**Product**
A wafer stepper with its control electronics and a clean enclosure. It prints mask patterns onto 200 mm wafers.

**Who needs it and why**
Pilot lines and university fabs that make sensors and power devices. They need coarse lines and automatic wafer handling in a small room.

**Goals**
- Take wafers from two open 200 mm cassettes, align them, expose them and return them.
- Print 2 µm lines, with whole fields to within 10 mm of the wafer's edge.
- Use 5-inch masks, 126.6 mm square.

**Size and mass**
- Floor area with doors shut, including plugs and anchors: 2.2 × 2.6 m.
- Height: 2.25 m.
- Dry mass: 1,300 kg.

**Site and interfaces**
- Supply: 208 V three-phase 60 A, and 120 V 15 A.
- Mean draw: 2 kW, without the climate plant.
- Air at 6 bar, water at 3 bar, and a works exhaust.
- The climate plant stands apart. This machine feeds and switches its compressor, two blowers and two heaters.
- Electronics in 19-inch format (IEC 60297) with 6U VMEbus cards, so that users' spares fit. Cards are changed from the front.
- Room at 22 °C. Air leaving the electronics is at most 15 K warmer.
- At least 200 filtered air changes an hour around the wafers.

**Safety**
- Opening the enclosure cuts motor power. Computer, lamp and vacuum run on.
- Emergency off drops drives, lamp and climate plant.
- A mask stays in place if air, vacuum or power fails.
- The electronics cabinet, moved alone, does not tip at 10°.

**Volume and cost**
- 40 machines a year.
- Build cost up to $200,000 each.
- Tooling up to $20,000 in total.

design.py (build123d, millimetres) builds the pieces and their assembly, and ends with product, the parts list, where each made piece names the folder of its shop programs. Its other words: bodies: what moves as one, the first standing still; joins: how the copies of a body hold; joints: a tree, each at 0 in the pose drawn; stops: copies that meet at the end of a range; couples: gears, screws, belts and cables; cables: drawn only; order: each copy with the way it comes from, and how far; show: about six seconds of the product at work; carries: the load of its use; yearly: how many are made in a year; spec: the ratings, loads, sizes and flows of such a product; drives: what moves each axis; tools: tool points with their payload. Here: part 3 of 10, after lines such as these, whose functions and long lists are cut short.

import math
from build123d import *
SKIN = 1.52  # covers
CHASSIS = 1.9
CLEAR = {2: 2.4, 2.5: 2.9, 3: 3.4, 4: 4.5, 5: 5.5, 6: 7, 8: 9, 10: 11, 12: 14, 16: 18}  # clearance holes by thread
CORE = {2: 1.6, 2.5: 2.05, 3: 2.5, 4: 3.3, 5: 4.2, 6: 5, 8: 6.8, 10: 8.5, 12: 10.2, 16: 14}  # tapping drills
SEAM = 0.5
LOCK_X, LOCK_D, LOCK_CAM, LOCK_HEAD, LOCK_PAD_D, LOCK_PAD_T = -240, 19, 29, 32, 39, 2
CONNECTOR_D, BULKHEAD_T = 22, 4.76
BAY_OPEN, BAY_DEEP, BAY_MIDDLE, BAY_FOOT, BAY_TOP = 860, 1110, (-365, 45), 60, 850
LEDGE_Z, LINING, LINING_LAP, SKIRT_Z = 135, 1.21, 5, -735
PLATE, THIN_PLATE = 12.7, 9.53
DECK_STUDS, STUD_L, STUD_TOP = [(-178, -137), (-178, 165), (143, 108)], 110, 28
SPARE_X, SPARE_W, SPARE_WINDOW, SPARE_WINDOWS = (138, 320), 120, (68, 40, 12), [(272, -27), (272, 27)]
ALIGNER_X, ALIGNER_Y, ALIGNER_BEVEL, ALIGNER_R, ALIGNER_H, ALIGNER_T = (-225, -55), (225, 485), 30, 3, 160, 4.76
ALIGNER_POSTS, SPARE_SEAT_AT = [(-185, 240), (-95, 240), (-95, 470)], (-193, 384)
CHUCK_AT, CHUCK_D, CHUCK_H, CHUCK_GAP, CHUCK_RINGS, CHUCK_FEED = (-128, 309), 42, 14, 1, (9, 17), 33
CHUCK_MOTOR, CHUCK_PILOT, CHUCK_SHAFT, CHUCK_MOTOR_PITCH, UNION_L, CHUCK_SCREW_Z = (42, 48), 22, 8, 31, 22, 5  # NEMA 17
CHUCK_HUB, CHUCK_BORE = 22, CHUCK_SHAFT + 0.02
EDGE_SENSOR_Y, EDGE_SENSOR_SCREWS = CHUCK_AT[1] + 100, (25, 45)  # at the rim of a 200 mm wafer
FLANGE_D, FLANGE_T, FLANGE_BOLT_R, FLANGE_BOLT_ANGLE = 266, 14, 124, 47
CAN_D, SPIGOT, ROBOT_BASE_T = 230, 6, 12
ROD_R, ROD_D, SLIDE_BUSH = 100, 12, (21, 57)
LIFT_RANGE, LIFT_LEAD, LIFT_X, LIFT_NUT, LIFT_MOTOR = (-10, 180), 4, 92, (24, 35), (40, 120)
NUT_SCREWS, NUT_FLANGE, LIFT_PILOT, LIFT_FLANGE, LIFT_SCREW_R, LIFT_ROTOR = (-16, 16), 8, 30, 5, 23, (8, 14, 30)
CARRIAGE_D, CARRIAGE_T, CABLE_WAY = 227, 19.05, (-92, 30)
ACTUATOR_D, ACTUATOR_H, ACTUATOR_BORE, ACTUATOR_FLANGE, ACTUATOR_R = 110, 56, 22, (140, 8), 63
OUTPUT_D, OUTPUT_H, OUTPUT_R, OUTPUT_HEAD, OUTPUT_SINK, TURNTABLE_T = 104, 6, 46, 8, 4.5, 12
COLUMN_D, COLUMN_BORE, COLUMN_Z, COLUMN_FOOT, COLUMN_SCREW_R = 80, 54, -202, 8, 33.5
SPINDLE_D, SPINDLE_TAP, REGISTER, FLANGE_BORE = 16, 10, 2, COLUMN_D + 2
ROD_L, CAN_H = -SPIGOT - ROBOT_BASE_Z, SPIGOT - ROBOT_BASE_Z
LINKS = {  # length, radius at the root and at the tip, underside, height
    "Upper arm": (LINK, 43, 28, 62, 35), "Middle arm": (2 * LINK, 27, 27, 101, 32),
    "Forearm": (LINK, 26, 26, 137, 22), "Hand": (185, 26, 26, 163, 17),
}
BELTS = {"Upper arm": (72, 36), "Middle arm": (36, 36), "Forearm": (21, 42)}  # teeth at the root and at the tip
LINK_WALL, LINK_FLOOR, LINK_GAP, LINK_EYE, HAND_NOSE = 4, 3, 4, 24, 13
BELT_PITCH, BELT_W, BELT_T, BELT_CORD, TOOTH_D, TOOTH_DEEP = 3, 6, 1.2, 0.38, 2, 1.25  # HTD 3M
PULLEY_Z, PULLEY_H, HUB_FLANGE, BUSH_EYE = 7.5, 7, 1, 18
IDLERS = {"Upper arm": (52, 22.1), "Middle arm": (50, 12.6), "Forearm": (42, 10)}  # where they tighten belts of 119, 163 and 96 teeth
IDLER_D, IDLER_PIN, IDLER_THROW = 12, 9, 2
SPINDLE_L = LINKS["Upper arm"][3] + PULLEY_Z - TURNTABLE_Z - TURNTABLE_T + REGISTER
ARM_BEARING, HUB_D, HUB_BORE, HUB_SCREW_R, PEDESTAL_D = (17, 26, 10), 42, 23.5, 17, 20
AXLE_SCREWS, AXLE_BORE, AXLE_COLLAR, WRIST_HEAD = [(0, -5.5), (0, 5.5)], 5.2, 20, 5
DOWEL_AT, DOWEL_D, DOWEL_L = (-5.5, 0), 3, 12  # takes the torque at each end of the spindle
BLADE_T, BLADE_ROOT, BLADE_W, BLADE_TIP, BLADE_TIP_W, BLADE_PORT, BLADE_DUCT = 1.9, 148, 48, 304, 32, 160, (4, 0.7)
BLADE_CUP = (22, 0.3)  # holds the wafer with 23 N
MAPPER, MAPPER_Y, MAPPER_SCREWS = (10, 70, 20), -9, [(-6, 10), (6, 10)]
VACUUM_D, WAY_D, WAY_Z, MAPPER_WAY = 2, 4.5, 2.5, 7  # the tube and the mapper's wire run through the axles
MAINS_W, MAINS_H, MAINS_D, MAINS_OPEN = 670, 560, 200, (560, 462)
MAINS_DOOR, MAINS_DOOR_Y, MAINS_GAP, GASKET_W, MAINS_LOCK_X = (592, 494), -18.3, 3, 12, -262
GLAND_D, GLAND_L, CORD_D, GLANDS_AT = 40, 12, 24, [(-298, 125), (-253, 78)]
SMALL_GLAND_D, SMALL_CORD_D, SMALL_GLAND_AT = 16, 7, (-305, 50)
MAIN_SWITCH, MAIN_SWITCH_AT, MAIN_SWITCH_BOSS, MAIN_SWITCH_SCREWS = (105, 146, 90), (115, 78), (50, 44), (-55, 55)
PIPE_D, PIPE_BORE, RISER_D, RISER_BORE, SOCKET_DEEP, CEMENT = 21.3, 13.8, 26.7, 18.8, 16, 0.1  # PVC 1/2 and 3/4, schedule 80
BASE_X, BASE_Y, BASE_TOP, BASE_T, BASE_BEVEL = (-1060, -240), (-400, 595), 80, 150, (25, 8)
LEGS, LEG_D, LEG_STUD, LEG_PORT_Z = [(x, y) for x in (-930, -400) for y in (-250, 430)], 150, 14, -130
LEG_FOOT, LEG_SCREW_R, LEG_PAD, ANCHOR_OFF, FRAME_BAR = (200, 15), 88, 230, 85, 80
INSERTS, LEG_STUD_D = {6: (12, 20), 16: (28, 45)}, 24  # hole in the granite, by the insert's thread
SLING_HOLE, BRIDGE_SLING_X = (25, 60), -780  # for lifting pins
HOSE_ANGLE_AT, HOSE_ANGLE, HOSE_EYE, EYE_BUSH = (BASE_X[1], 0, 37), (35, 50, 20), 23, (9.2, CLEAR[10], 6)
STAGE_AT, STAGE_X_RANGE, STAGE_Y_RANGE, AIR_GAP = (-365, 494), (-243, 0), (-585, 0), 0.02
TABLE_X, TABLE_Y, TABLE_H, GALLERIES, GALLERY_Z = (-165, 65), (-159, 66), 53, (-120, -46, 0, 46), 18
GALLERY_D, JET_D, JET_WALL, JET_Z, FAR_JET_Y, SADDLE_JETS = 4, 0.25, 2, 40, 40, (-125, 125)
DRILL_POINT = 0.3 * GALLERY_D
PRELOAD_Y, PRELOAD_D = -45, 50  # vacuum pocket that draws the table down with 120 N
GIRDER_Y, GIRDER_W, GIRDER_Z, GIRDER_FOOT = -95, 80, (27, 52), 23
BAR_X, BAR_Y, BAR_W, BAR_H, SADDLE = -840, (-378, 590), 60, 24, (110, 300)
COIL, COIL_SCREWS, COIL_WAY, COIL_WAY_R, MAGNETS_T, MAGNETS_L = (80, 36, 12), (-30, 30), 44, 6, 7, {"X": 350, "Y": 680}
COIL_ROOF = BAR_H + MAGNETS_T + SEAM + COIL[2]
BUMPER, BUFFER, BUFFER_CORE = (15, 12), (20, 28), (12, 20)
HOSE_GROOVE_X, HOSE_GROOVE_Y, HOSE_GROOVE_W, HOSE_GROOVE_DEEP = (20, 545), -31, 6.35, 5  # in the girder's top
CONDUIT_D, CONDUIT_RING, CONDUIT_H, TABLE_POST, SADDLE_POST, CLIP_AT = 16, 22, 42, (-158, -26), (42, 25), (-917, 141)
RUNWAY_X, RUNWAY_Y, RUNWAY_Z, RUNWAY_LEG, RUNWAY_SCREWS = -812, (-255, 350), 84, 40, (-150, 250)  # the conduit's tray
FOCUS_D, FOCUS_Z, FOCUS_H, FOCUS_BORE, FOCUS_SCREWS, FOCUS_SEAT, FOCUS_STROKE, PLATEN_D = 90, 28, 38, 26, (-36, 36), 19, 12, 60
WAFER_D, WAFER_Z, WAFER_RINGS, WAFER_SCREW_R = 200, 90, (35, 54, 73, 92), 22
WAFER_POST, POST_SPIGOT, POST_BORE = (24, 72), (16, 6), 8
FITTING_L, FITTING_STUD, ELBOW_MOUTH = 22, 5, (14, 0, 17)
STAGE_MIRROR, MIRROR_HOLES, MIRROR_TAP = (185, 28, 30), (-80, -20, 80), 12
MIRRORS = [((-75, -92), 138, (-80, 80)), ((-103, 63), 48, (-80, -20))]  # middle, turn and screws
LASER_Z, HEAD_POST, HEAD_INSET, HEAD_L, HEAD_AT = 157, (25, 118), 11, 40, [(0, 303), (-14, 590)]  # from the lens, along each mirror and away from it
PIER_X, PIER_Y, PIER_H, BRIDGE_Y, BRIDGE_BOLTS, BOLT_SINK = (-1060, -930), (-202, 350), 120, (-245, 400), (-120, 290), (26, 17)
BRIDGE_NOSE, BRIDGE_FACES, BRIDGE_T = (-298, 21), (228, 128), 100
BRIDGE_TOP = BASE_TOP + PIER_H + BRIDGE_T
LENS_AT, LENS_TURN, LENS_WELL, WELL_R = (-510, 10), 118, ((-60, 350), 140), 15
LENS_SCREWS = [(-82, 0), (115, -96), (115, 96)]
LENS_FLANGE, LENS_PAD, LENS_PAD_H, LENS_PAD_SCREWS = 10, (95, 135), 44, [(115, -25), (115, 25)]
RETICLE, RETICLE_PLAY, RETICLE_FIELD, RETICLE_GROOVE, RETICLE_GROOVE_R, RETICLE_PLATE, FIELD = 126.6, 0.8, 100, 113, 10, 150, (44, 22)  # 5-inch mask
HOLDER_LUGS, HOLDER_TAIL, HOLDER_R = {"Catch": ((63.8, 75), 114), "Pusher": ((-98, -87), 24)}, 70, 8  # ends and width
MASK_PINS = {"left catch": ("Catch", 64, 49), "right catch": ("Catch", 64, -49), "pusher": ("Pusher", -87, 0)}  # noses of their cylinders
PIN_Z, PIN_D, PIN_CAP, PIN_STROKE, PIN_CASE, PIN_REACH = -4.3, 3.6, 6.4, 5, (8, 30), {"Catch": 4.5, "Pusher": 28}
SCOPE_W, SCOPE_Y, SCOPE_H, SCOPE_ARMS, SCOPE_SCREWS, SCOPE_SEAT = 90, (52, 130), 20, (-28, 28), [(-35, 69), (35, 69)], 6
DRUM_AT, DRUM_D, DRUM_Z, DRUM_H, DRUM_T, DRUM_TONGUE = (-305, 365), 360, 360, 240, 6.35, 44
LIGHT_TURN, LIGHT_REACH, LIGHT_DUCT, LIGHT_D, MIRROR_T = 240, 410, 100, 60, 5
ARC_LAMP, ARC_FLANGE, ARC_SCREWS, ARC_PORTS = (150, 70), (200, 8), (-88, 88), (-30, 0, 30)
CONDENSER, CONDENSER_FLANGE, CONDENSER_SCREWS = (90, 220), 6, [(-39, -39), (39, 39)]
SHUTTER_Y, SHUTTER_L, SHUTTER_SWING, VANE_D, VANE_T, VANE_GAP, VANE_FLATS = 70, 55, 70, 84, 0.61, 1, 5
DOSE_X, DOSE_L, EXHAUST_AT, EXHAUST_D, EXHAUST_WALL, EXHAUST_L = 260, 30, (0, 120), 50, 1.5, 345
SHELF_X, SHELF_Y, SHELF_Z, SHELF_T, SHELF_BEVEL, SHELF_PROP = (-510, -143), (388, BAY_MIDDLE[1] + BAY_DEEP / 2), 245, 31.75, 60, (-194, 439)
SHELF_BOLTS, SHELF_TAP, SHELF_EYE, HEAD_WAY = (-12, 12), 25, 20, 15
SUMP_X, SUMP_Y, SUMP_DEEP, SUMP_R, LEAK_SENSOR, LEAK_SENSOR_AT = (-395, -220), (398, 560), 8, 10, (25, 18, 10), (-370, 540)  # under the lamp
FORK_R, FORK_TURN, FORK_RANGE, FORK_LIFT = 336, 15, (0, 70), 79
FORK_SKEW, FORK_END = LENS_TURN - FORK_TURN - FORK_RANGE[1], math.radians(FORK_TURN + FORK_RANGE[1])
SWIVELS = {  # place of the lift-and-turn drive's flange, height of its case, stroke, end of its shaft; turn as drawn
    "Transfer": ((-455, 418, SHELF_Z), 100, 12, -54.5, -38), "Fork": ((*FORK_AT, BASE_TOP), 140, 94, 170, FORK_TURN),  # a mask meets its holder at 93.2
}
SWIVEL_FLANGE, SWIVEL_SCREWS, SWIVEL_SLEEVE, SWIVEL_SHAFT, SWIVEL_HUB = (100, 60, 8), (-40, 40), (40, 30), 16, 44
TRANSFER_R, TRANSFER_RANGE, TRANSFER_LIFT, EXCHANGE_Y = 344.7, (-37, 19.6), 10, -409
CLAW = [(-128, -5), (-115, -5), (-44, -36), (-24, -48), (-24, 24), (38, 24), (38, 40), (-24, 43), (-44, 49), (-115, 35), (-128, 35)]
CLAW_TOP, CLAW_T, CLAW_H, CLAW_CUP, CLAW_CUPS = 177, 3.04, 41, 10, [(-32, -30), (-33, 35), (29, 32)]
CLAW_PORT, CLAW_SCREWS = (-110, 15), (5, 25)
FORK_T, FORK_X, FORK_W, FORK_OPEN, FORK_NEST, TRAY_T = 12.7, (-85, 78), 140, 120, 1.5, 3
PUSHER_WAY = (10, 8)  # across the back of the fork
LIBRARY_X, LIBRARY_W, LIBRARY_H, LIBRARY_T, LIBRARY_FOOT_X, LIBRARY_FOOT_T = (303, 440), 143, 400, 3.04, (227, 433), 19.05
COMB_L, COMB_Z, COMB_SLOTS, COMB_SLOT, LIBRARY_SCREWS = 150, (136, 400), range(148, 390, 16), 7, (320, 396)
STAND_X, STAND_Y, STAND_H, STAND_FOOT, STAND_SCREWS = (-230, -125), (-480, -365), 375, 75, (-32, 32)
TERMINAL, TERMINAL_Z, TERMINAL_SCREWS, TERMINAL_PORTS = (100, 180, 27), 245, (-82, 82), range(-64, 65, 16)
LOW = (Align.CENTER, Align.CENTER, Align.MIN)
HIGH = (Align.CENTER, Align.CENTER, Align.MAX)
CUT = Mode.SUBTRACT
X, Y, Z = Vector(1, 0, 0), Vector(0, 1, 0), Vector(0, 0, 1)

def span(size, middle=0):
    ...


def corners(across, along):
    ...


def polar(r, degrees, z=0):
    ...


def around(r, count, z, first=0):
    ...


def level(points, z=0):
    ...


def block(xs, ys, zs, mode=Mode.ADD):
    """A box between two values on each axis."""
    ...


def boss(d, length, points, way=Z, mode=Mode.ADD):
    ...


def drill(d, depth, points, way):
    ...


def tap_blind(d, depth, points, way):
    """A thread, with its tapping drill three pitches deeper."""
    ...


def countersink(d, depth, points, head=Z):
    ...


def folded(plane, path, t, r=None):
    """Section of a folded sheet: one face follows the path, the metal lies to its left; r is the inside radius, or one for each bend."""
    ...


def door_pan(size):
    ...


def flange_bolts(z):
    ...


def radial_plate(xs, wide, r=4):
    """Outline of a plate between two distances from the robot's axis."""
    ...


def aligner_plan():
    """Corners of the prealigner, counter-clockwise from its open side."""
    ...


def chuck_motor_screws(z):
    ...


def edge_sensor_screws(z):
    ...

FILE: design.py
def make_aligner_top():
    with BuildPart() as top:
        with BuildSketch() as plan:
            Polygon(*aligner_plan(), align=None)
            fillet(plan.vertices().sort_by(Axis.X)[2:], ALIGNER_R + CHASSIS)
        extrude(amount=ALIGNER_T)
        drill(CLEAR[5], ALIGNER_T, level(ALIGNER_POSTS), Z)
        with Locations(CHUCK_AT):
            drill(CHUCK_PILOT + 0.3, ALIGNER_T, [(0, 0, 0)], Z)
            drill(CLEAR[3], ALIGNER_T, chuck_motor_screws(0), Z)
        with Locations(SPARE_SEAT_AT):
            drill(3, ALIGNER_T, chuck_motor_screws(0), Z)  # a spare seat, closed by its screws
        with Locations((CHUCK_AT[0], EDGE_SENSOR_Y)):
            drill(CLEAR[4], ALIGNER_T, edge_sensor_screws(0), Z)
            drill(CLEAR[6], ALIGNER_T, [(0, 0, 0)], Z)
    return top.part


def chuck_blank():
    with BuildPart() as blank:
        Cylinder(CHUCK_HUB / 2, CHUCK_H, align=LOW)
        boss(CHUCK_D, 4, [(0, 0, CHUCK_H)], -Z)
        drill(CHUCK_BORE, CHUCK_H, [(0, 0, 0)], Z)
    return blank.part


def make_aligner_chuck():
    """The vacuum comes up the shaft, and spreads in two rings under the wafer."""
    with BuildPart() as chuck:
        add(chuck_blank())
        with BuildSketch(Plane.XY.offset(CHUCK_H)):
            for r in CHUCK_RINGS[::-1]:
                Circle(r + VACUUM_D / 2)
                Circle(r - VACUUM_D / 2, mode=CUT)
            for turn in (0, 90):
                SlotCenterToCenter(CHUCK_FEED, VACUUM_D, turn)
        extrude(amount=-SEAM, mode=CUT)
        drill(5, CHUCK_D, [(0, 0, CHUCK_SCREW_Z)], X)
    return chuck.part


# ---------------------------------------------------------------- Wafer robot

def rod_ends(z):
    return around(ROD_R, 4, z, 45)


def robot_flange_blank():
    with BuildPart() as blank:
        Cylinder(FLANGE_D / 2, FLANGE_T, align=LOW)
        chamfer(blank.edges().sort_by(Axis.Z)[-1], 1)
        Cylinder(CAN_D / 2 - 0.2, SPIGOT, align=HIGH)
        chamfer(blank.edges().sort_by(Axis.Z)[0], 1)
        Hole(FLANGE_BORE / 2)
    return blank.part


def make_robot_flange():
    with BuildPart() as flange:
        add(robot_flange_blank())
        countersink(6, FLANGE_T, flange_bolts(FLANGE_T))
        countersink(5, FLANGE_T + SPIGOT, rod_ends(FLANGE_T))
    return flange.part


def lift_motor_screws(z):
    return around(LIFT_SCREW_R, 2, z, 45)


def robot_base_blank():
    with BuildPart() as blank:
        Cylinder(CAN_D / 2 - 0.2, SPIGOT, align=HIGH)
        chamfer(blank.edges().sort_by(Axis.Z)[-1], 1)
        boss(CAN_D + 3, ROBOT_BASE_T - SPIGOT, [(0, 0, -SPIGOT)], -Z)
    return blank.part


def make_robot_base():
    with BuildPart() as base:
        add(robot_base_blank())
        drill(CLEAR[5], ROBOT_BASE_T, rod_ends(0), -Z)
        drill(CONNECTOR_D + SEAM, ROBOT_BASE_T, [(CABLE_WAY[0], 0, 0)], -Z)
        drill(12, ROBOT_BASE_T, [(0, 0, 0)], -Z)
        with Locations((LIFT_X, 0)):
            drill(LIFT_PILOT, ROBOT_BASE_T, [(0, 0, 0)], -Z)
            drill(4, ROBOT_BASE_T, lift_motor_screws(0), -Z)
    return base.part


def make_robot_can():
    with BuildPart() as can:
        Cylinder(CAN_D / 2 + LINING, CAN_H, align=LOW)
        Hole(CAN_D / 2)
    return can.part


def make_guide_rod():
    with BuildPart() as rod:
        Cylinder(ROD_D / 2, ROD_L, align=LOW)
        tap_blind(5, 11, [(0, 0, 0)], Z)
        tap_blind(5, 11, [(0, 0, ROD_L)], -Z)
    return rod.part


def actuator_screws(z):
    return around(ACTUATOR_R, 3, z)


def output_screws(z):
    return around(OUTPUT_R, 3, z, 60)


def make_carriage():
    with BuildPart() as carriage:
        Cylinder(CARRIAGE_D / 2, CARRIAGE_T, align=LOW)
        drill(SLIDE_BUSH[0], CARRIAGE_T, rod_ends(0)[::2], Z)
        drill(ROD_D + 2, CARRIAGE_T, rod_ends(0)[1::2], Z)
        drill(CABLE_WAY[1], CARRIAGE_T, [(0, 0, 0), (CABLE_WAY[0], 0, 0)], Z)
        drill(LIFT_NUT[0] + SEAM, CARRIAGE_T, [(LIFT_X, 0, 0)], Z)
        drill(4, CARRIAGE_T, actuator_screws(0) + [(LIFT_X, y, 0) for y in NUT_SCREWS], Z)
    return carriage.part


def turntable_blank():
    with BuildPart() as blank:
        Cylinder(ACTUATOR_FLANGE[0] / 2, TURNTABLE_T, align=LOW)
        chamfer(blank.edges().filter_by(GeomType.CIRCLE), SEAM)
        with Locations((0, 0, TURNTABLE_T)):
            CounterBoreHole(AXLE_BORE / 2, SPINDLE_D / 2, REGISTER)
    return blank.part


def make_turntable():
    with BuildPart() as table:
        add(turntable_blank())
        drill(4, TURNTABLE_T, actuator_screws(0), Z)
        drill(CLEAR[3], TURNTABLE_T, level(AXLE_SCREWS), Z)
        drill(DOWEL_D, TURNTABLE_T, level([DOWEL_AT]), Z)
        with Locations(*output_screws(TURNTABLE_T)):
            CounterBoreHole(CLEAR[4] / 2, OUTPUT_HEAD / 2, OUTPUT_SINK)
    return table.part


def make_spindle():
    """Holds the sun pulley still against the turntable, through the column."""
    with BuildPart() as spindle:
        Cylinder(SPINDLE_D / 2, SPINDLE_L, align=LOW)
        Hole(AXLE_BORE / 2)
        tap_blind(3, SPINDLE_TAP, level(AXLE_SCREWS), Z)
        tap_blind(3, SPINDLE_TAP, level(AXLE_SCREWS, SPINDLE_L), -Z)
        for z, way in ((0, Z), (SPINDLE_L, -Z)):
            drill(DOWEL_D, DOWEL_L / 2 + 1, level([DOWEL_AT], z), way)
    return spindle.part


def column_blank():
    with BuildPart() as blank:
        Cylinder(COLUMN_D / 2, LINKS["Upper arm"][3] - COLUMN_Z, align=LOW)
        chamfer(blank.edges().sort_by(Axis.Z)[-1], SEAM)
        Cylinder(OUTPUT_D / 2, COLUMN_FOOT, align=LOW)
        Hole(COLUMN_BORE / 2)
    return blank.part


def make_robot_column():
    with BuildPart() as column:
        add(column_blank())
        drill(CLEAR[4], COLUMN_FOOT, output_screws(0), Z)
        tap_blind(3, 6, around(COLUMN_SCREW_R, 3, LINKS["Upper arm"][3] - COLUMN_Z, 60), -Z)
    return column.part


def two_rounds(length, root, tip):
    """Two circles on the x axis and their tangents."""
    lean = math.degrees(math.acos((root - tip) / length))
    with BuildSketch(mode=Mode.PRIVATE) as outline:
        with BuildLine():
            back = CenterArc((0, 0), root, lean, 360 - 2 * lean)
            front = ThreePointArc(*[X * length + polar(tip, angle) for angle in (-lean, 0, lean)])
            Line(back @ 1, front @ 0)
            Line(front @ 1, back @ 0)
        make_face()
    return outline.sketch


def link_outline(name, inset=0):
    length, root, tip, _, _ = LINKS[name]
    if name in BELTS:
        return two_rounds(length, root - inset, tip - inset)
    with BuildSketch(mode=Mode.PRIVATE) as outline:
        Circle(root - inset)
        Rectangle(length - HAND_NOSE * bool(inset), 2 * (root - inset), align=(Align.MIN, Align.CENTER))
        fillet(outline.vertices().group_by(Axis.X)[-1], 2 + inset)
    return outline.sketch


def lid_screws(name, z):
    length, root, tip, _, _ = LINKS[name]
    far = [polar(tip - LINK_WALL / 2, side * 90, z) + X * (length - HUB_D / 2) for side in (-1, 1)]
    if root > tip:
        lean = math.degrees(math.acos((root - tip) / length))
        far = [polar(tip - LINK_WALL / 2, side * lean, z) + X * length + polar(HUB_D / 2, side * (lean + 90)) for side in (-1, 1)]
    return [polar(root - LINK_WALL / 2, side * 135, z) for side in (-1, 1)] + far


def root_screws(name, z):
    return around(COLUMN_SCREW_R if name == "Upper arm" else HUB_SCREW_R, 3, z, 60)


def pedestal_top(name):
    return LINKS[name][4] + LINK_GAP - ARM_BEARING[2]


def idler_screw(name):
    return Vector(IDLERS[name]) + X * IDLER_THROW


def link_tray(name, eye=LINK_EYE):
    """An open tray, about its root on the underside; at its tip the next link's bearing stands on a pedestal."""
    length, _, tip, _, high = LINKS[name]
    with BuildPart() as tray:
        extrude(link_outline(name), high - LINING)
        extrude(Pos(0, 0, LINK_FLOOR) * link_outline(name, LINK_WALL), high, mode=CUT)
        drill(eye, LINK_FLOOR, [(0, 0, 0)], Z)
        countersink(3, LINK_FLOOR, root_screws(name, LINK_FLOOR))
        tap_blind(2, 4.5, lid_screws(name, high - LINING), -Z)
        if name in BELTS:
            top = pedestal_top(name)
            countersink(3, LINK_FLOOR, [idler_screw(name)], -Z)
            with Locations((length, 0)):
                Cylinder(PEDESTAL_D / 2, top, align=LOW)
                drill(ARM_BEARING[0], REGISTER, [(0, 0, top)], -Z)
                drill(AXLE_BORE, top - LINK_FLOOR, [(0, 0, top)], -Z)
                tap_blind(3, 9.5, level(AXLE_SCREWS, top - REGISTER), -Z)
                drill(WAY_D, tip + PEDESTAL_D / 2 + 1, [(tip, 0, LINK_FLOOR + WAY_Z)], -X)  # way for the vacuum line
    return tray.part


def make_upper_arm():
    return link_tray("Upper arm", BUSH_EYE)


def make_middle_arm():
    return link_tray("Middle arm")


def make_forearm():
    return link_tray("Forearm")


def blade_screws(z):
    return [(LINKS["Hand"][0] - HAND_NOSE / 2, y, z) for y in span(32)]


def make_hand():
    with BuildPart() as hand:
        add(link_tray("Hand"))
        tap_blind(3, 5, blade_screws(0), Z)
        tap_blind(3, 7, [(LINKS["Hand"][0], y, z) for y, z in MAPPER_SCREWS], -X)
        drill(VACUUM_D, LINK_FLOOR, [(BLADE_PORT, 0, 0)], Z)
        drill(VACUUM_D, HAND_NOSE, [(LINKS["Hand"][0], 0, MAPPER_WAY)], -X)
    return hand.part


def link_lid(name):
    with BuildPart() as lid:
        extrude(link_outline(name), LINING)
        drill(CLEAR[2], LINING, lid_screws(name, 0), Z)
        if name in BELTS:
            drill(HUB_D + 1, LINING, [(LINKS[name][0], 0, 0)], Z)
    return lid.part


def make_upper_arm_lid():
    return link_lid("Upper arm")


def make_middle_arm_lid():
    return link_lid("Middle arm")


def make_forearm_lid():
    return link_lid("Forearm")


def make_hand_lid():
    return link_lid("Hand")


def pulley_radius(teeth):
    return round(teeth * BELT_PITCH / math.tau - BELT_CORD, 2)


def pulley_flange(teeth):
    return round(2 * pulley_radius(teeth) + 4)


def tooth_gaps(teeth, z):
    return around(pulley_radius(teeth) + TOOTH_D / 2 - TOOTH_DEEP, teeth, z)


def pulley(teeth, flange):
    """Its flange keeps the belt from sliding down."""
    boss(2 * pulley_radius(teeth), PULLEY_H, [(0, 0, PULLEY_Z)])
    boss(pulley_flange(teeth), flange, [(0, 0, PULLEY_Z)], -Z)


def hub_blank(name):
    """Turns at the tip of this link and carries the next; heights are from the link's underside."""
    top = LINKS[name][4] + LINK_GAP
    with BuildPart() as blank:
        pulley(BELTS[name][1], HUB_FLANGE)
        boss(HUB_D, top - PULLEY_Z - PULLEY_H, [(0, 0, top)], -Z)
        with Locations((0, 0, top)):
            CounterBoreHole(HUB_BORE / 2, ARM_BEARING[1] / 2, ARM_BEARING[2], top)
        chamfer(blank.edges().group_by(Axis.Z)[-1], SEAM)
    return blank.part


def link_hub(name):
    with BuildPart() as hub:
        add(hub_blank(name))
        drill(TOOTH_D, PULLEY_H + HUB_FLANGE, tooth_gaps(BELTS[name][1], PULLEY_Z - HUB_FLANGE), Z)
        tap_blind(3, 6, around(HUB_SCREW_R, 3, LINKS[name][4] + LINK_GAP, 60), -Z)
    return hub.part


def make_shoulder_hub():
    return link_hub("Upper arm")


def make_elbow_hub():
    return link_hub("Middle arm")


def make_wrist_hub():
    return link_hub("Forearm")


def axle_blank(name):
    """Stands still in the root of this link, and clamps the bearing to the pedestal below."""
    with BuildPart() as blank:
        Cylinder(ARM_BEARING[0] / 2, ARM_BEARING[2] + REGISTER - SEAM, align=HIGH)  # ends clear of the register's floor
        chamfer(blank.edges().sort_by(Axis.Z)[0], SEAM)
        Cylinder(AXLE_COLLAR / 2, PULLEY_Z if name in BELTS else WRIST_HEAD, align=LOW)
        if name in BELTS:
            pulley(BELTS[name][0], REGISTER)
        Hole(AXLE_BORE / 2)
    return blank.part


def sun_blank():
    with BuildPart() as blank:
        pulley(BELTS["Upper arm"][0], REGISTER)
        drill(SPINDLE_D, PULLEY_Z, [(0, 0, 0)], Z)
        Hole(AXLE_BORE / 2)
    return blank.part


def link_axle(name, blank):
    with BuildPart() as axle:
        add(blank)
        with Locations(*AXLE_SCREWS):
            Hole(CLEAR[3] / 2)
        if name in BELTS:
            drill(TOOTH_D, PULLEY_H, tooth_gaps(BELTS[name][0], PULLEY_Z), Z)
    return axle.part


def make_sun_pulley():
    with BuildPart() as sun:
        add(link_axle("Upper arm", sun_blank()))
        drill(DOWEL_D, PULLEY_H, level([DOWEL_AT], PULLEY_Z), Z)
    return sun.part


def make_shoulder_pulley():
    return link_axle("Middle arm", axle_blank("Middle arm"))


def make_elbow_pulley():
    return link_axle("Forearm", axle_blank("Forearm"))


def make_wrist_axle():
    return link_axle("Hand", axle_blank("Hand"))


def blade_blank():
    half, tip, prong = BLADE_W / 2, BLADE_TIP_W / 2, MAPPER_Y - MAPPER[1] / 2 - 3
    nose = LINKS["Hand"][0]
    with BuildPart() as blank:
        with BuildSketch():
            Polygon((BLADE_ROOT, half), (BLADE_ROOT, -half), (nose, -half), (nose, prong), (nose + 48, prong), (nose + 48, prong + 9), (nose + 30, prong + 9),
                    (nose + 30, -half), (BLADE_TIP - 50, -half), (BLADE_TIP - 24, -tip), (BLADE_TIP, -tip), (BLADE_TIP, tip), (BLADE_TIP - 24, tip), (BLADE_TIP - 50, half), align=None)
            with Locations((BLADE_TIP, 0)):
                Circle(tip)
        extrude(amount=-BLADE_T)
        drill(CLEAR[3], BLADE_T, blade_screws(0), -Z)
        drill(VACUUM_D, BLADE_T, [(BLADE_PORT, 0, 0), (BLADE_TIP, 0, 0)], -Z)
    return blank.part


def blade_duct(more=0):
    with BuildSketch(mode=Mode.PRIVATE) as outline:
        with Locations(((BLADE_PORT + BLADE_TIP) / 2, 0)):
            SlotCenterToCenter(BLADE_TIP - BLADE_PORT, BLADE_DUCT[0] + more)
    return Pos(0, 0, -BLADE_T) * outline.sketch


def make_end_effector():
    with BuildPart() as blade:
        add(blade_blank())
        extrude(blade_duct(), BLADE_DUCT[1], mode=CUT)
        drill(*BLADE_CUP, [(BLADE_TIP, 0, 0)], -Z)
    return blade.part


# ---------------------------------------------------------------- Granite and wafer stage

def bridge_bolts(z):
    return [(sum(PIER_X) / 2, y, z) for y in BRIDGE_BOLTS]


def hose_angle_screw():
    return Vector(HOSE_ANGLE_AT) + Y * (HOSE_ANGLE[1] - 12)


def base_bevels():
    """A point and the outward normal of each."""
    wide, deep = BASE_BEVEL
    return [(way * (edge - wide), way * deep + Z * wide) for way, edge in ((X, BASE_X[1]), (-Y, -BASE_Y[0]), (Y, BASE_Y[1]))]


def base_inserts():
    """Thread, places and way of the bonded inserts."""
    return [(16, bridge_bolts(0), -Z), (6, swivel_screws("Fork"), -Z), (6, [hose_angle_screw() - Z * BASE_TOP], -X)]

def head_places():
    """Where each beam crosses its post; y points away from the mirror."""
    return [Pos(*LENS_AT, LASER_Z) * Rot(0, 0, turn) * Pos(*at) for (_, turn, _), at in zip(MIRRORS, HEAD_AT)]


def post_socket(k, face, top):
    """Diameter, depth, mouths and way of a post's hole in this face of a stone, from the stone's top."""
    (x, y, _), (d, long) = head_places()[k].position, HEAD_POST
    return d + CEMENT, long - HEAD_INSET - abs(face - LASER_Z), [(x, y, face - top)], Z * math.copysign(1, face - LASER_Z)


def sling_holes(xs, ys, z):
    return [(*SLING_HOLE, [(x, y, z) for x in xs], way) for y, way in zip(ys, (Y, -Y))]


def base_holes():
    return [(LEG_STUD_D, LEG_STUD + 4, level(LEGS, -BASE_T), Z), post_socket(1, BASE_TOP, BASE_TOP), *sling_holes((LEGS[0][0], LEGS[-1][0]), BASE_Y, -BASE_T / 2)]


def make_granite_base():
    with BuildPart() as base:
        block(BASE_X, BASE_Y, (-BASE_T, 0))
        for point, normal in base_bevels():
            split(bisect_by=Plane(point, z_dir=-normal))
        for d, mouths, way in base_inserts():
            drill(*INSERTS[d], mouths, way)
        for holes in base_holes():
            drill(*holes)
    return base.part


def leg_screws(z):
    return around(LEG_SCREW_R, 2, z, 45)


def make_floor_frame():
    """Ties the four legs together, and takes two M16 floor anchors beside each"""
    first, last = Vector(LEGS[0]), Vector(LEGS[-1])
    across, along, _ = last - first
    with BuildPart() as frame:
        with BuildSketch() as plan:
            with Locations((first + last) / 2):
                Rectangle(across + LEG_PAD, along + LEG_PAD)
                Rectangle(across - LEG_PAD, along + LEG_PAD - 2 * FRAME_BAR, mode=CUT)
                Rectangle(across + LEG_PAD - 2 * FRAME_BAR, along - LEG_PAD, mode=CUT)
            fillet(plan.vertices(), 20)
            with Locations(*LEGS), Locations((ANCHOR_OFF, ANCHOR_OFF), (-ANCHOR_OFF, -ANCHOR_OFF)):
                Circle(CLEAR[16] / 2, mode=CUT)
        extrude(amount=PLATE)
        with Locations(*LEGS):
            drill(8, PLATE, leg_screws(0), Z)
    return frame.part


def make_hose_angle():
    """Leads the claw's and the mask's hoses along the granite."""
    out, long, high = HOSE_ANGLE
    with BuildPart() as angle:
        extrude(folded(Plane.XY, [(0, long), (0, 0), (out, 0)], LIBRARY_T), high / 2, both=True)
        drill(CLEAR[6], LIBRARY_T, [hose_angle_screw() - Vector(HOSE_ANGLE_AT)], X)
        drill(CLEAR[10], LIBRARY_T, [(HOSE_EYE, 0, 0)], Y)
    return angle.part


def buffer_seats():
    """Where the saddle meets a buffer at each end of its travel."""
    return [(0, STAGE_AT[1] + GIRDER_Y + limit + side, BAR_H) for limit, side in zip(STAGE_Y_RANGE, span(SADDLE[1] + BUFFER[0]))]


def make_guide_bar():
    with BuildPart() as bar:
        block(span(BAR_W), BAR_Y, (0, BAR_H))
        drill(BUFFER_CORE[0], BAR_H, buffer_seats(), -Z)
    return bar.part


def lift_jets(risers):
    return JET_D, JET_WALL + SEAM, level(risers), Z


def flank_jets(risers, z, way):
    """Drilled at a slant through the thin wall, along this way, into the risers; z is their height on the flank."""
    start = GALLERY_D / 2 + JET_WALL + JET_D * 0.8
    return JET_D, 3.4, [Vector(x, y, z + way.Z * (GALLERY_D / 2 + JET_WALL)) - way * start for x, y, _ in risers], way


def drill_risers(risers):
    """The drill's point leaves a thin floor over the sole."""
    with Locations(*level(risers, JET_WALL)):
        Cone(0, GALLERY_D / 2, DRILL_POINT, align=LOW, mode=CUT)


def table_risers():
    beside = span(GIRDER_W + 2 * JET_WALL + GALLERY_D, GIRDER_Y)
    return [(x, y, TABLE_H) for y in (*beside, FAR_JET_Y) for x in GALLERIES[::3]]


def table_holes():
    """Diameter, depth, mouths and way. The outer galleries feed six plugged risers, and those the jets; the inner two carry vacuum to pocket and post."""
    _, pocket, post, _ = table_ports()
    risers, seat = table_risers(), FOCUS_Z - POST_SPIGOT[1]
    return [
        *[(CORE[5], end - TABLE_Y[0] + GALLERY_D, mouths, Y) for mouths, end in ((table_ports()[::3], FAR_JET_Y), ([pocket], PRELOAD_Y), ([post], 0))],
        (VACUUM_D, seat - GALLERY_Z, [(0, 0, seat)], -Z), (VACUUM_D, GALLERY_Z, [(pocket[0], PRELOAD_Y, SEAM)], Z),
        (GALLERY_D, TABLE_H - JET_WALL - DRILL_POINT, risers, -Z), lift_jets(risers),
        flank_jets(risers[:2], JET_Z, -Y - Z), flank_jets(risers[2:4], JET_Z, Y - Z),
    ]


def table_ports():
    return [(x, TABLE_Y[0], GALLERY_Z) for x in GALLERIES]


def table_screws():
    """Seats of the screws from below: the coil's, and the focus drive's."""
    return [(sum(TABLE_X) / 2 + x, GIRDER_Y, BAR_H + COIL_ROOF - GIRDER_Z[1]) for x in COIL_SCREWS], [(x, 0, FOCUS_SEAT) for x in FOCUS_SCREWS]


def make_stage_table():
    """Floats on the granite, and on the flanks of the girder that lies in its groove; about the chuck's axis."""
    with BuildPart() as table:
        block(TABLE_X, TABLE_Y, (0, TABLE_H))
        block(TABLE_X, span(GIRDER_W, GIRDER_Y), (BAR_H, TABLE_H), CUT)
        drill(FOCUS_D + CEMENT, TABLE_H, [(0, 0, FOCUS_Z)], Z)
        drill(*POST_SPIGOT, [(0, 0, FOCUS_Z)], -Z)
        for holes in table_holes():
            drill(*holes)
        drill_risers(table_risers())
        drill(PRELOAD_D, SEAM, [(GALLERIES[1], PRELOAD_Y, 0)], Z)
        for mouths, way in ((table_ports(), Y), (table_risers(), -Z)):
            tap_blind(5, FITTING_STUD + 2, mouths, way)
        for seats in table_screws():
            drill(CLEAR[4], FOCUS_Z, seats, Z)
            drill(OUTPUT_HEAD, FOCUS_Z, seats, -Z)
        tap_blind(4, MIRROR_TAP, table_taps(), -Z)
    return table.part


def girder_ends():
    """Inner faces of the saddle and of the foot, and the far end, from the guide bar."""
    foot = STAGE_AT[0] + TABLE_X[1] + BUMPER[1] - BAR_X
    return SADDLE[0] / 2, foot, foot + GIRDER_FOOT


def girder_ports(z=GIRDER_Z[1]):
    beside = span(BAR_W + 2 * (AIR_GAP + JET_WALL) + GALLERY_D)
    return [*((x, y, z) for x in beside for y in SADDLE_JETS), (sum(girder_ends()[1:]) / 2, 0, z)]


def girder_holes():
    """As for the table: a jet under each riser, and two onto each flank of the guide bar, far apart against the table's yaw."""
    risers = girder_ports()
    return [
        (GALLERY_D, GIRDER_Z[1] - JET_WALL - DRILL_POINT, risers, -Z), lift_jets(risers),
        flank_jets(risers[:2], BAR_H / 2, Z - X), flank_jets(risers[2:4], BAR_H / 2, Z + X),
    ]


def coil_way():
    saddle, foot, _ = girder_ends()
    return saddle + 20, foot - 20


def hose_groove():
    """Takes the foot's hose under the table's mirror."""
    with BuildSketch(mode=Mode.PRIVATE) as outline, Locations((sum(HOSE_GROOVE_X) / 2, HOSE_GROOVE_Y)):
        SlotCenterToCenter(HOSE_GROOVE_X[1] - HOSE_GROOVE_X[0], HOSE_GROOVE_W)
    return Pos(0, 0, GIRDER_Z[1]) * outline.sketch


def make_stage_girder():
    """Its saddle floats on the granite, and on the flanks of the guide bar"""
    (saddle, foot, end), (low, high), across = girder_ends(), GIRDER_Z, span(GIRDER_W - 2 * AIR_GAP)
    with BuildPart() as girder:
        Box(*SADDLE, high, align=LOW)
        block((saddle, end), across, (low, high))
        block((foot, end), across, (0, low))
        Box(BAR_W + 2 * AIR_GAP, SADDLE[1], COIL_ROOF, align=LOW, mode=CUT)
        extrude(radial_plate(coil_way(), COIL_WAY, COIL_WAY_R), COIL_ROOF, mode=CUT)
        for holes in girder_holes():
            drill(*holes)
        drill_risers(girder_ports())
        tap_blind(5, FITTING_STUD + 2, girder_ports(), -Z)
        drill(CLEAR[4], high, [(0, y, 0) for y in COIL_SCREWS], Z)
        tap_blind(4, MIRROR_TAP, [(*SADDLE_POST, high)], -Z)
        extrude(hose_groove(), -HOSE_GROOVE_DEEP, mode=CUT)
    return girder.part


def wafer_screws():
    return around(WAFER_SCREW_R, 3, 0)


def wafer_chuck_blank(more=0):
    """With so much more on the wafer's face."""
    with BuildPart() as blank:
        boss(WAFER_D, PLATE + more, [(0, 0, -PLATE)])
        Hole(FOCUS_BORE / 2)
    return blank.part


def make_wafer_chuck():
    """For a 200 mm wafer; the vacuum comes in at the rim, and a cross groove joins the rings."""
    inner, *_, outer = WAFER_RINGS
    with BuildPart() as chuck:
        add(wafer_chuck_blank())
        with BuildSketch():
            for r in WAFER_RINGS[::-1]:
                Circle(r + VACUUM_D / 2)
                Circle(r - VACUUM_D / 2, mode=CUT)
            SlotCenterPoint((-(inner + outer) / 2, 0), (-outer, 0), VACUUM_D)
        extrude(amount=-SEAM, mode=CUT)
        countersink(4, PLATE, wafer_screws())
        tap_blind(5, FITTING_STUD + 3, [(-WAFER_D / 2, 0, -PLATE / 2)], X)
        drill(CORE[2], PLATE / 2, [(-outer, 0, 0)], -Z)
    return chuck.part


def make_wafer_post():
    """Takes the wafer from the claw, until the chuck rises round it"""
    with BuildPart() as post:
        Cylinder(WAFER_POST[0] / 2, WAFER_POST[1], align=LOW)
        Cylinder(POST_SPIGOT[0] / 2 + AIR_GAP, POST_SPIGOT[1] - SEAM, align=HIGH)
        chamfer(post.edges().sort_by(Axis.Z)[0], SEAM)
        Hole(POST_BORE / 2)
    return post.part


def mirror_screws(z):
    return [Vector(*at, z) + polar(u, turn) for at, turn, screws in MIRRORS for u in screws]


def table_taps():
    return [*mirror_screws(TABLE_H), (*TABLE_POST, TABLE_H)]


def make_stage_mirror():
    """Its +y face is lapped for an interferometer's beam."""
    high = STAGE_MIRROR[2]
    with BuildPart() as bar:
        Box(*STAGE_MIRROR, align=LOW)
        countersink(4, high, [(x, 0, high) for x in MIRROR_HOLES])
    return bar.part


def make_head_post():
    """Potted into the granite, and tapped M12 x 1 for an interferometer's head; about the beam"""
    d, long = HEAD_POST
    with BuildPart() as post:
        boss(d, long, [(0, 0, HEAD_INSET)], -Z)
        drill(12, d, [(0, d / 2, 0)], -Y)
    return post.part


def runway_screws():
    return [(PIER_X[1], y, RUNWAY_Z - RUNWAY_LEG + 15) for y in RUNWAY_SCREWS]


def make_conduit_tray():
    """The conduit's loop rolls on it, over the saddle"""
    path = [(RUNWAY_X, RUNWAY_Z), (PIER_X[1], RUNWAY_Z), (PIER_X[1], RUNWAY_Z - RUNWAY_LEG)]
    with BuildPart() as tray:
        extrude(folded(Plane.XZ.offset(-RUNWAY_Y[0]), path, CHASSIS), RUNWAY_Y[1] - RUNWAY_Y[0], dir=Y)
        drill(CLEAR[6], CHASSIS, runway_screws(), X)
    return tray.part


# ---------------------------------------------------------------- Bridge and illuminator

def make_pier():
    with BuildPart() as pier:
        block(PIER_X, PIER_Y, (0, PIER_H))
        drill(CLEAR[16], PIER_H, bridge_bolts(0), Z)
        drill(*INSERTS[6], runway_screws(), -X)
    return pier.part


def by_lens(points, z=0):
    """From along and across the lens to the chamber's axes."""
    return [Vector(*LENS_AT, z) + Vector(point).rotate(Axis.Z, LENS_TURN) for point in points]


def bridge_flanks():
    return [polar(1, face + side) for face, side in zip(BRIDGE_FACES, (90, -90))]


def bridge_holes():
    return [post_socket(0, BRIDGE_TOP - BRIDGE_T, BRIDGE_TOP), *sling_holes([BRIDGE_SLING_X], BRIDGE_Y, -BRIDGE_T / 2)]


def make_bridge():
    with BuildPart() as bridge:
        block((PIER_X[0], BASE_X[1]), BRIDGE_Y, (-BRIDGE_T, 0))
        for normal in bridge_flanks():
            split(bisect_by=Plane(BRIDGE_NOSE, z_dir=-normal))
        extrude(Pos(LENS_AT) * Rot(0, 0, LENS_TURN) * radial_plate(*LENS_WELL, WELL_R), -BRIDGE_T, mode=CUT)
        drill(CLEAR[16], BRIDGE_T, bridge_bolts(0), -Z)
        drill(*BOLT_SINK, bridge_bolts(0), -Z)
        drill(*INSERTS[6], by_lens(LENS_SCREWS), -Z)
        for holes in bridge_holes():
            drill(*holes)
    return bridge.part


def holder_plan():
    nose, back = RETICLE_PLATE / 2, HOLDER_LUGS["Pusher"][0][0]
    with BuildSketch(mode=Mode.PRIVATE) as plan:
        with Locations((back, 0)):
            Rectangle(LENS_PAD[1] - back, RETICLE_PLATE, align=(Align.MIN, Align.CENTER))
        with Locations(*[(2 * nose, y) for y in span(RETICLE_PLATE + HOLDER_TAIL)]):
            RectangleRounded(RETICLE_PLATE, RETICLE_PLATE, HOLDER_R, mode=CUT)
        RectangleRounded(RETICLE_FIELD, RETICLE_FIELD, HOLDER_R, mode=CUT)
    return plan.sketch


def pin_taps():
    """Mouth, way and length of each cylinder's thread, M8 x 1."""
    ends = [(sorted(HOLDER_LUGS[kind][0], key=abs), y) for kind, _, y in MASK_PINS.values()]
    return [((outer, y, PIN_Z), X * math.copysign(1, -outer), abs(outer - inner)) for (inner, outer), y in ends]


def make_reticle_holder():
    """The mask lies on three pins, is pushed square against the long lug, and is sucked up by its rim"""
    port = [(-RETICLE_GROOVE / 2, 0, PLATE)]
    with BuildPart() as holder:
        extrude(holder_plan(), PLATE)
        for xs, wide in HOLDER_LUGS.values():
            block(xs, span(wide), (-PLATE, 0))
        for mouth, way, long in pin_taps():
            drill(PIN_CASE[0], long, [mouth], way)
        drill(4, PLATE, level(SCOPE_SCREWS), Z)
        with BuildSketch():
            for more, mode in ((VACUUM_D, Mode.ADD), (-VACUUM_D, CUT)):
                RectangleRounded(RETICLE_GROOVE + more, RETICLE_GROOVE + more, RETICLE_GROOVE_R + more / 2, mode=mode)
        extrude(amount=SEAM, mode=CUT)
        drill(CLEAR[8], PLATE, level(LENS_PAD_SCREWS), Z)
        drill(CORE[2], PLATE, port, -Z)
        tap_blind(5, FITTING_STUD + 2, port, -Z)
    return holder.part


def make_lamp_drum():
    with BuildPart() as drum:
        Cylinder(DRUM_D / 2, DRUM_H, align=LOW)
        Hole(DRUM_D / 2 - CHASSIS)
    return drum.part


def drum_end():
    """Its tongue is welded to the chamber's post."""
    with BuildPart() as end:
        Cylinder(DRUM_D / 2, DRUM_T, align=LOW)
        block(span(DRUM_TONGUE, BAY_MIDDLE[0] - DRUM_AT[0]), (0, SHELF_Y[1] - DRUM_AT[1]), (0, DRUM_T))
    return end.part


def make_drum_floor():
    with BuildPart() as floor:
        add(drum_end())
        Hole(ARC_LAMP[0] / 2 + SEAM)
        drill(6, DRUM_T, [(x, 0, 0) for x in ARC_SCREWS], Z)
    return floor.part


def make_drum_lid():
    """Its arm is the floor of the light duct"""
    with BuildPart() as lid:
        add(drum_end())
        extrude(Rot(0, 0, LIGHT_TURN) * radial_plate((0, LIGHT_REACH + LIGHT_D), LIGHT_DUCT + 2 * LINING_LAP), DRUM_T)
        with Locations(Rot(0, 0, LIGHT_TURN)):
            drill(LIGHT_D, DRUM_T, [(0, 0, 0), (LIGHT_REACH, 0, 0)], Z)
            drill(12, DRUM_T, [(DOSE_X, 0, 0), (0, SHUTTER_Y, 0)], Z)
            drill(4, DRUM_T, [(LIGHT_REACH + u, v, 0) for u, v in CONDENSER_SCREWS], Z)
        drill(EXHAUST_D - 2 * EXHAUST_WALL - 1, DRUM_T, level([EXHAUST_AT]), Z)
    return lid.part


def make_exhaust_tube():
    """Takes the lamp's hot air through the roof, to the works' exhaust"""
    return make_sleeve(EXHAUST_D - 2 * EXHAUST_WALL, EXHAUST_D, EXHAUST_L)


def make_light_duct():
    """A mirror lies on each of its sloping ends"""
    half, cheek = LIGHT_DUCT / 2, LIGHT_DUCT - 3 * CHASSIS
    with BuildPart() as duct:
        extrude(folded(Plane.YZ, [(half, 0), (half, LIGHT_DUCT), (-half, LIGHT_DUCT), (-half, 0)], CHASSIS), LIGHT_REACH / 2 - half, both=True)
        with BuildSketch(Plane.XZ.offset(half), Plane.XZ.offset(CHASSIS - half)):
            Trapezoid(LIGHT_REACH + LIGHT_DUCT, cheek, 45, align=LOW[1:])
        extrude(amount=-CHASSIS)
    return duct.part


def make_shutter_vane():
    """Laps the lid's hole by 12 all round, inside the drum; about its shaft"""
    with BuildSketch() as eye:
        Circle(CHUCK_SHAFT / 2 + 0.05)
        Rectangle(2 * CHUCK_SHAFT, VANE_FLATS + 0.1, mode=Mode.INTERSECT)
    with BuildPart() as vane:
        extrude(two_rounds(SHUTTER_Y, 10, VANE_D / 2), VANE_T, dir=Z)
        extrude(eye.sketch, VANE_T, mode=CUT)
    return vane.part


# ---------------------------------------------------------------- Wafer transfer, reticle fork and library

def shelf_bolts():
    return [(BAY_MIDDLE[0] + x, SHELF_Y[1], -SHELF_T / 2) for x in SHELF_BOLTS]


def swivel_screws(name):
    x, y, _ = SWIVELS[name][0]
    return [(x + u, y, 0) for u in SWIVEL_SCREWS]


def sump_outline():
    return Pos(0, sum(SUMP_Y) / 2) * radial_plate(SUMP_X, SUMP_Y[1] - SUMP_Y[0], SUMP_R)


def make_shelf():
    with BuildPart() as shelf:
        block(SHELF_X, SHELF_Y, (-SHELF_T, 0))
        chamfer(shelf.edges().filter_by(Axis.Z).group_by(Axis.X)[-1].sort_by(Axis.Y)[-1], SHELF_BEVEL)
        drill(SHELF_EYE, SHELF_T, level([SWIVELS["Transfer"][0]]), -Z)
        drill(12, SHELF_T, level([SHELF_PROP]), -Z)
        tap_blind(6, 15, swivel_screws("Transfer"), -Z)
        tap_blind(8, SHELF_TAP, shelf_bolts(), -Y)
        extrude(sump_outline(), -SUMP_DEEP, mode=CUT)
    return shelf.part


def swivel_hub(thick):
    """Bore, and the set screw that bears on the shaft's flat."""
    drill(SWIVEL_SHAFT, thick, [(0, 0, 0)], Z)
    drill(5, SWIVEL_HUB, [(0, 0, thick / 2)], -X)


def claw_taps():
    return [(TRANSFER_R + CLAW[0][0], y, THIN_PLATE / 2) for y in CLAW_SCREWS]


def transfer_arm_blank():
    (x, near), (_, far) = CLAW[0], CLAW[-1]
    with BuildPart() as blank:
        with BuildSketch():
            Circle(SWIVEL_HUB / 2)
            Polygon((0, -SWIVEL_SHAFT), (TRANSFER_R + x, near), (TRANSFER_R + x, far), (0, SWIVEL_SHAFT), align=None)
        extrude(amount=THIN_PLATE)
    return blank.part


def make_transfer_arm():
    with BuildPart() as arm:
        add(transfer_arm_blank())
        swivel_hub(THIN_PLATE)
        tap_blind(4, 15, claw_taps(), -X)
    return arm.part


def claw_ducts():
    first, second, third = CLAW_CUPS
    return [(CLAW_PORT, first), (CLAW_PORT, second), (second, third)]


def claw_duct_outline(wide):
    with BuildSketch(mode=Mode.PRIVATE) as outline:
        for a, b in claw_ducts():
            SlotCenterPoint((Vector(a) + Vector(b)) / 2, b, wide)
    return outline.sketch


def claw_screws():
    (_, _, flange), _, _, end, _ = SWIVELS["Transfer"]
    return [(CLAW[0][0] + CLAW_T, y, flange + end + THIN_PLATE / 2 - CLAW_TOP + CLAW_T) for y in CLAW_SCREWS]


def claw_blank():
    root = CLAW[0][0]
    with BuildPart() as blank:
        extrude(folded(Plane.XZ, [(root, CLAW_H), (root, 0), (WAFER_D / 2, 0)], CLAW_T), WAFER_D / 2, both=True)
        with BuildSketch() as plan:
            Polygon(*CLAW, align=None)
            fillet(plan.vertices().sort_by(Axis.X)[2:], 5)
        extrude(amount=CLAW_H, mode=Mode.INTERSECT)
        drill(CLEAR[4], CLAW_T, claw_screws(), -X)
    return blank.part


def make_wafer_claw():
    """Reaches round the chuck, and holds the wafer on three suction cups; about the wafer's middle."""
    with BuildPart() as claw:
        add(claw_blank())
        drill(CLAW_CUP, SEAM, level(CLAW_CUPS, CLAW_T), -Z)
        extrude(claw_duct_outline(BLADE_DUCT[0]), BLADE_DUCT[1], mode=CUT)
        drill(VACUUM_D, CLAW_T, level([CLAW_PORT, *CLAW_CUPS]), Z)
    return claw.part


def fork_place():
    """The mask's middle, from the shaft."""
    return Pos(FORK_R, 0, 0) * Rot(0, 0, FORK_SKEW)


def fork_blank():
    with BuildPart() as blank:
        with BuildSketch():
            Circle(SWIVEL_HUB / 2)
            Rectangle(FORK_R, 2 * SWIVEL_SHAFT, align=(Align.MIN, Align.CENTER))
            with Locations(fork_place()):
                add(radial_plate(FORK_X, FORK_W))
                add(radial_plate((-FORK_OPEN / 2, FORK_W), FORK_OPEN), mode=CUT)
        extrude(amount=FORK_T)
    return blank.part


def mask_nest():
    """For a 5-inch mask, with room at its corners."""
    side = RETICLE + RETICLE_PLAY
    with BuildSketch(mode=Mode.PRIVATE) as outline:
        Rectangle(side, side)
        with Locations(*corners(side - 4, side - 4)):
            Circle(4)
    return fork_place() * outline.sketch


def pusher_way():
    return fork_place() * radial_plate((FORK_X[0] - 10, 10 - FORK_OPEN / 2), PUSHER_WAY[0])


def make_reticle_fork():
    with BuildPart() as fork:
        add(fork_blank())
        extrude(Pos(0, 0, FORK_T) * mask_nest(), -FORK_NEST, mode=CUT)
        extrude(Pos(0, 0, FORK_T) * pusher_way(), -PUSHER_WAY[1], mode=CUT)
        swivel_hub(FORK_T)
    return fork.part


def make_fork_tray():
    """Keeps dust off the mask's face."""
    with BuildPart() as tray:
        extrude(radial_plate((FORK_X[0] + 2, FORK_OPEN / 2), FORK_W - 4), -TRAY_T)
    return tray.part


def library_screws(z):
    """On the left-hand wall's inside."""
    return [(x, LIBRARY_W / 2 - LIBRARY_T, z) for x in LIBRARY_SCREWS]


def library_foot_blank():
    with BuildPart() as blank:
        with BuildSketch():
            add(radial_plate(LIBRARY_FOOT_X, LIBRARY_W - 2 * LIBRARY_T))
            with Locations(*SPARE_WINDOWS):
                RectangleRounded(*SPARE_WINDOW, mode=CUT)
        extrude(amount=LIBRARY_FOOT_T)
    return blank.part


def make_library_foot():
    with BuildPart() as foot:
        add(library_foot_blank())
        for side in (-1, 1):
            tap_blind(5, 10, [(x, side * y, z) for x, y, z in library_screws(LIBRARY_FOOT_T / 2)], Y * -side)
    return foot.part


def make_library_case():
    (front, back), half = LIBRARY_X, LIBRARY_W / 2
    with BuildPart() as case:
        extrude(folded(Plane.XY, [(front, -half), (back, -half), (back, half), (front, half)], LIBRARY_T), LIBRARY_H, dir=Z)
        drill(CLEAR[5], LIBRARY_W, [(x, -half, z) for x in LIBRARY_SCREWS for z in (LIBRARY_FOOT_T / 2, sum(COMB_Z) / 2)], Y)
    return case.part


def comb_slot_depth():
    return PLATE + LIBRARY_T + RETICLE_PLAY - (LIBRARY_W - RETICLE) / 2


def comb_blank():
    with BuildPart() as blank:
        Box(COMB_L, COMB_Z[1] - COMB_Z[0], PLATE, align=LOW)
    return blank.part


def make_library_comb():
    """About the middle of its back; a mask lies in each slot."""
    with BuildPart() as comb:
        add(comb_blank())
        with Locations(*[(0, z - sum(COMB_Z) / 2, PLATE) for z in COMB_SLOTS]):
            Box(COMB_L, COMB_SLOT, comb_slot_depth(), align=HIGH, mode=CUT)
        drill(5, PLATE, [(x, 0, 0) for x in span(LIBRARY_SCREWS[1] - LIBRARY_SCREWS[0])], Z)
    return comb.part


def stand_screws(z):
    return [(DECK_STUDS[0][0] - STAND_X[1], y, z) for y in STAND_SCREWS]


def make_valve_stand():
    """About the foot of its web's outer face."""
    with BuildPart() as stand:
        path = [(-STAND_FOOT, 0), (0, 0), (0, STAND_H), (STAND_X[0] - STAND_X[1], STAND_H)]
        extrude(folded(Plane.XZ, path, LIBRARY_T), (STAND_Y[1] - STAND_Y[0]) / 2, both=True)
        drill(CLEAR[6], LIBRARY_T, stand_screws(0), Z)
        drill(3, LIBRARY_T, [(0, 0, TERMINAL_Z + z) for z in TERMINAL_SCREWS], -X)
    return stand.part


# ---------------------------------------------------------------- Mains box

def make_mains_shell():
    half, (y, z) = MAINS_W / 2, MAIN_SWITCH_AT
    with BuildPart() as shell:
        extrude(folded(Plane.XY, [(half, SKIN), (half, MAINS_D), (-half, MAINS_D), (-half, SKIN)], SKIN), MAINS_H / 2 - SKIN, both=True)
        block(span(4 * SKIN, -half), *(span(size + SEAM, at) for size, at in zip(MAIN_SWITCH_BOSS, MAIN_SWITCH_AT)), CUT)
        drill(CLEAR[5], SKIN, [(-half, y, z + v) for v in MAIN_SWITCH_SCREWS], X)
    return shell.part


def make_mains_end():
    with BuildPart() as end:
        block(span(MAINS_W), (SKIN, MAINS_D), (0, SKIN))
        fillet(end.edges().filter_by(Axis.Z).group_by(Axis.Y)[-1], 2 * SKIN)
        for d, places in ((GLAND_D, GLANDS_AT), (SMALL_GLAND_D, [SMALL_GLAND_AT])):
            drill(d + SEAM, SKIN, level(places), Z)
    return end.part


def make_mains_front():
    with BuildPart() as front:
        with BuildSketch(Plane.XZ):
            RectangleRounded(MAINS_W, MAINS_H, 1)
            RectangleRounded(*MAINS_OPEN, 3, mode=CUT)
        extrude(amount=-SKIN)
    return front.part


def make_mains_door():
    with BuildPart() as door:
        add(door_pan(MAINS_DOOR))
        with BuildSketch(Plane.XZ.offset(-MAINS_DOOR_Y)):
            with Locations((MAINS_LOCK_X, 0)):
                Circle(LOCK_D / 2 + 0.1)
                Rectangle(2 * LOCK_D, 16.2, mode=Mode.INTERSECT)
        extrude(amount=-SKIN, mode=CUT)
    return door.part
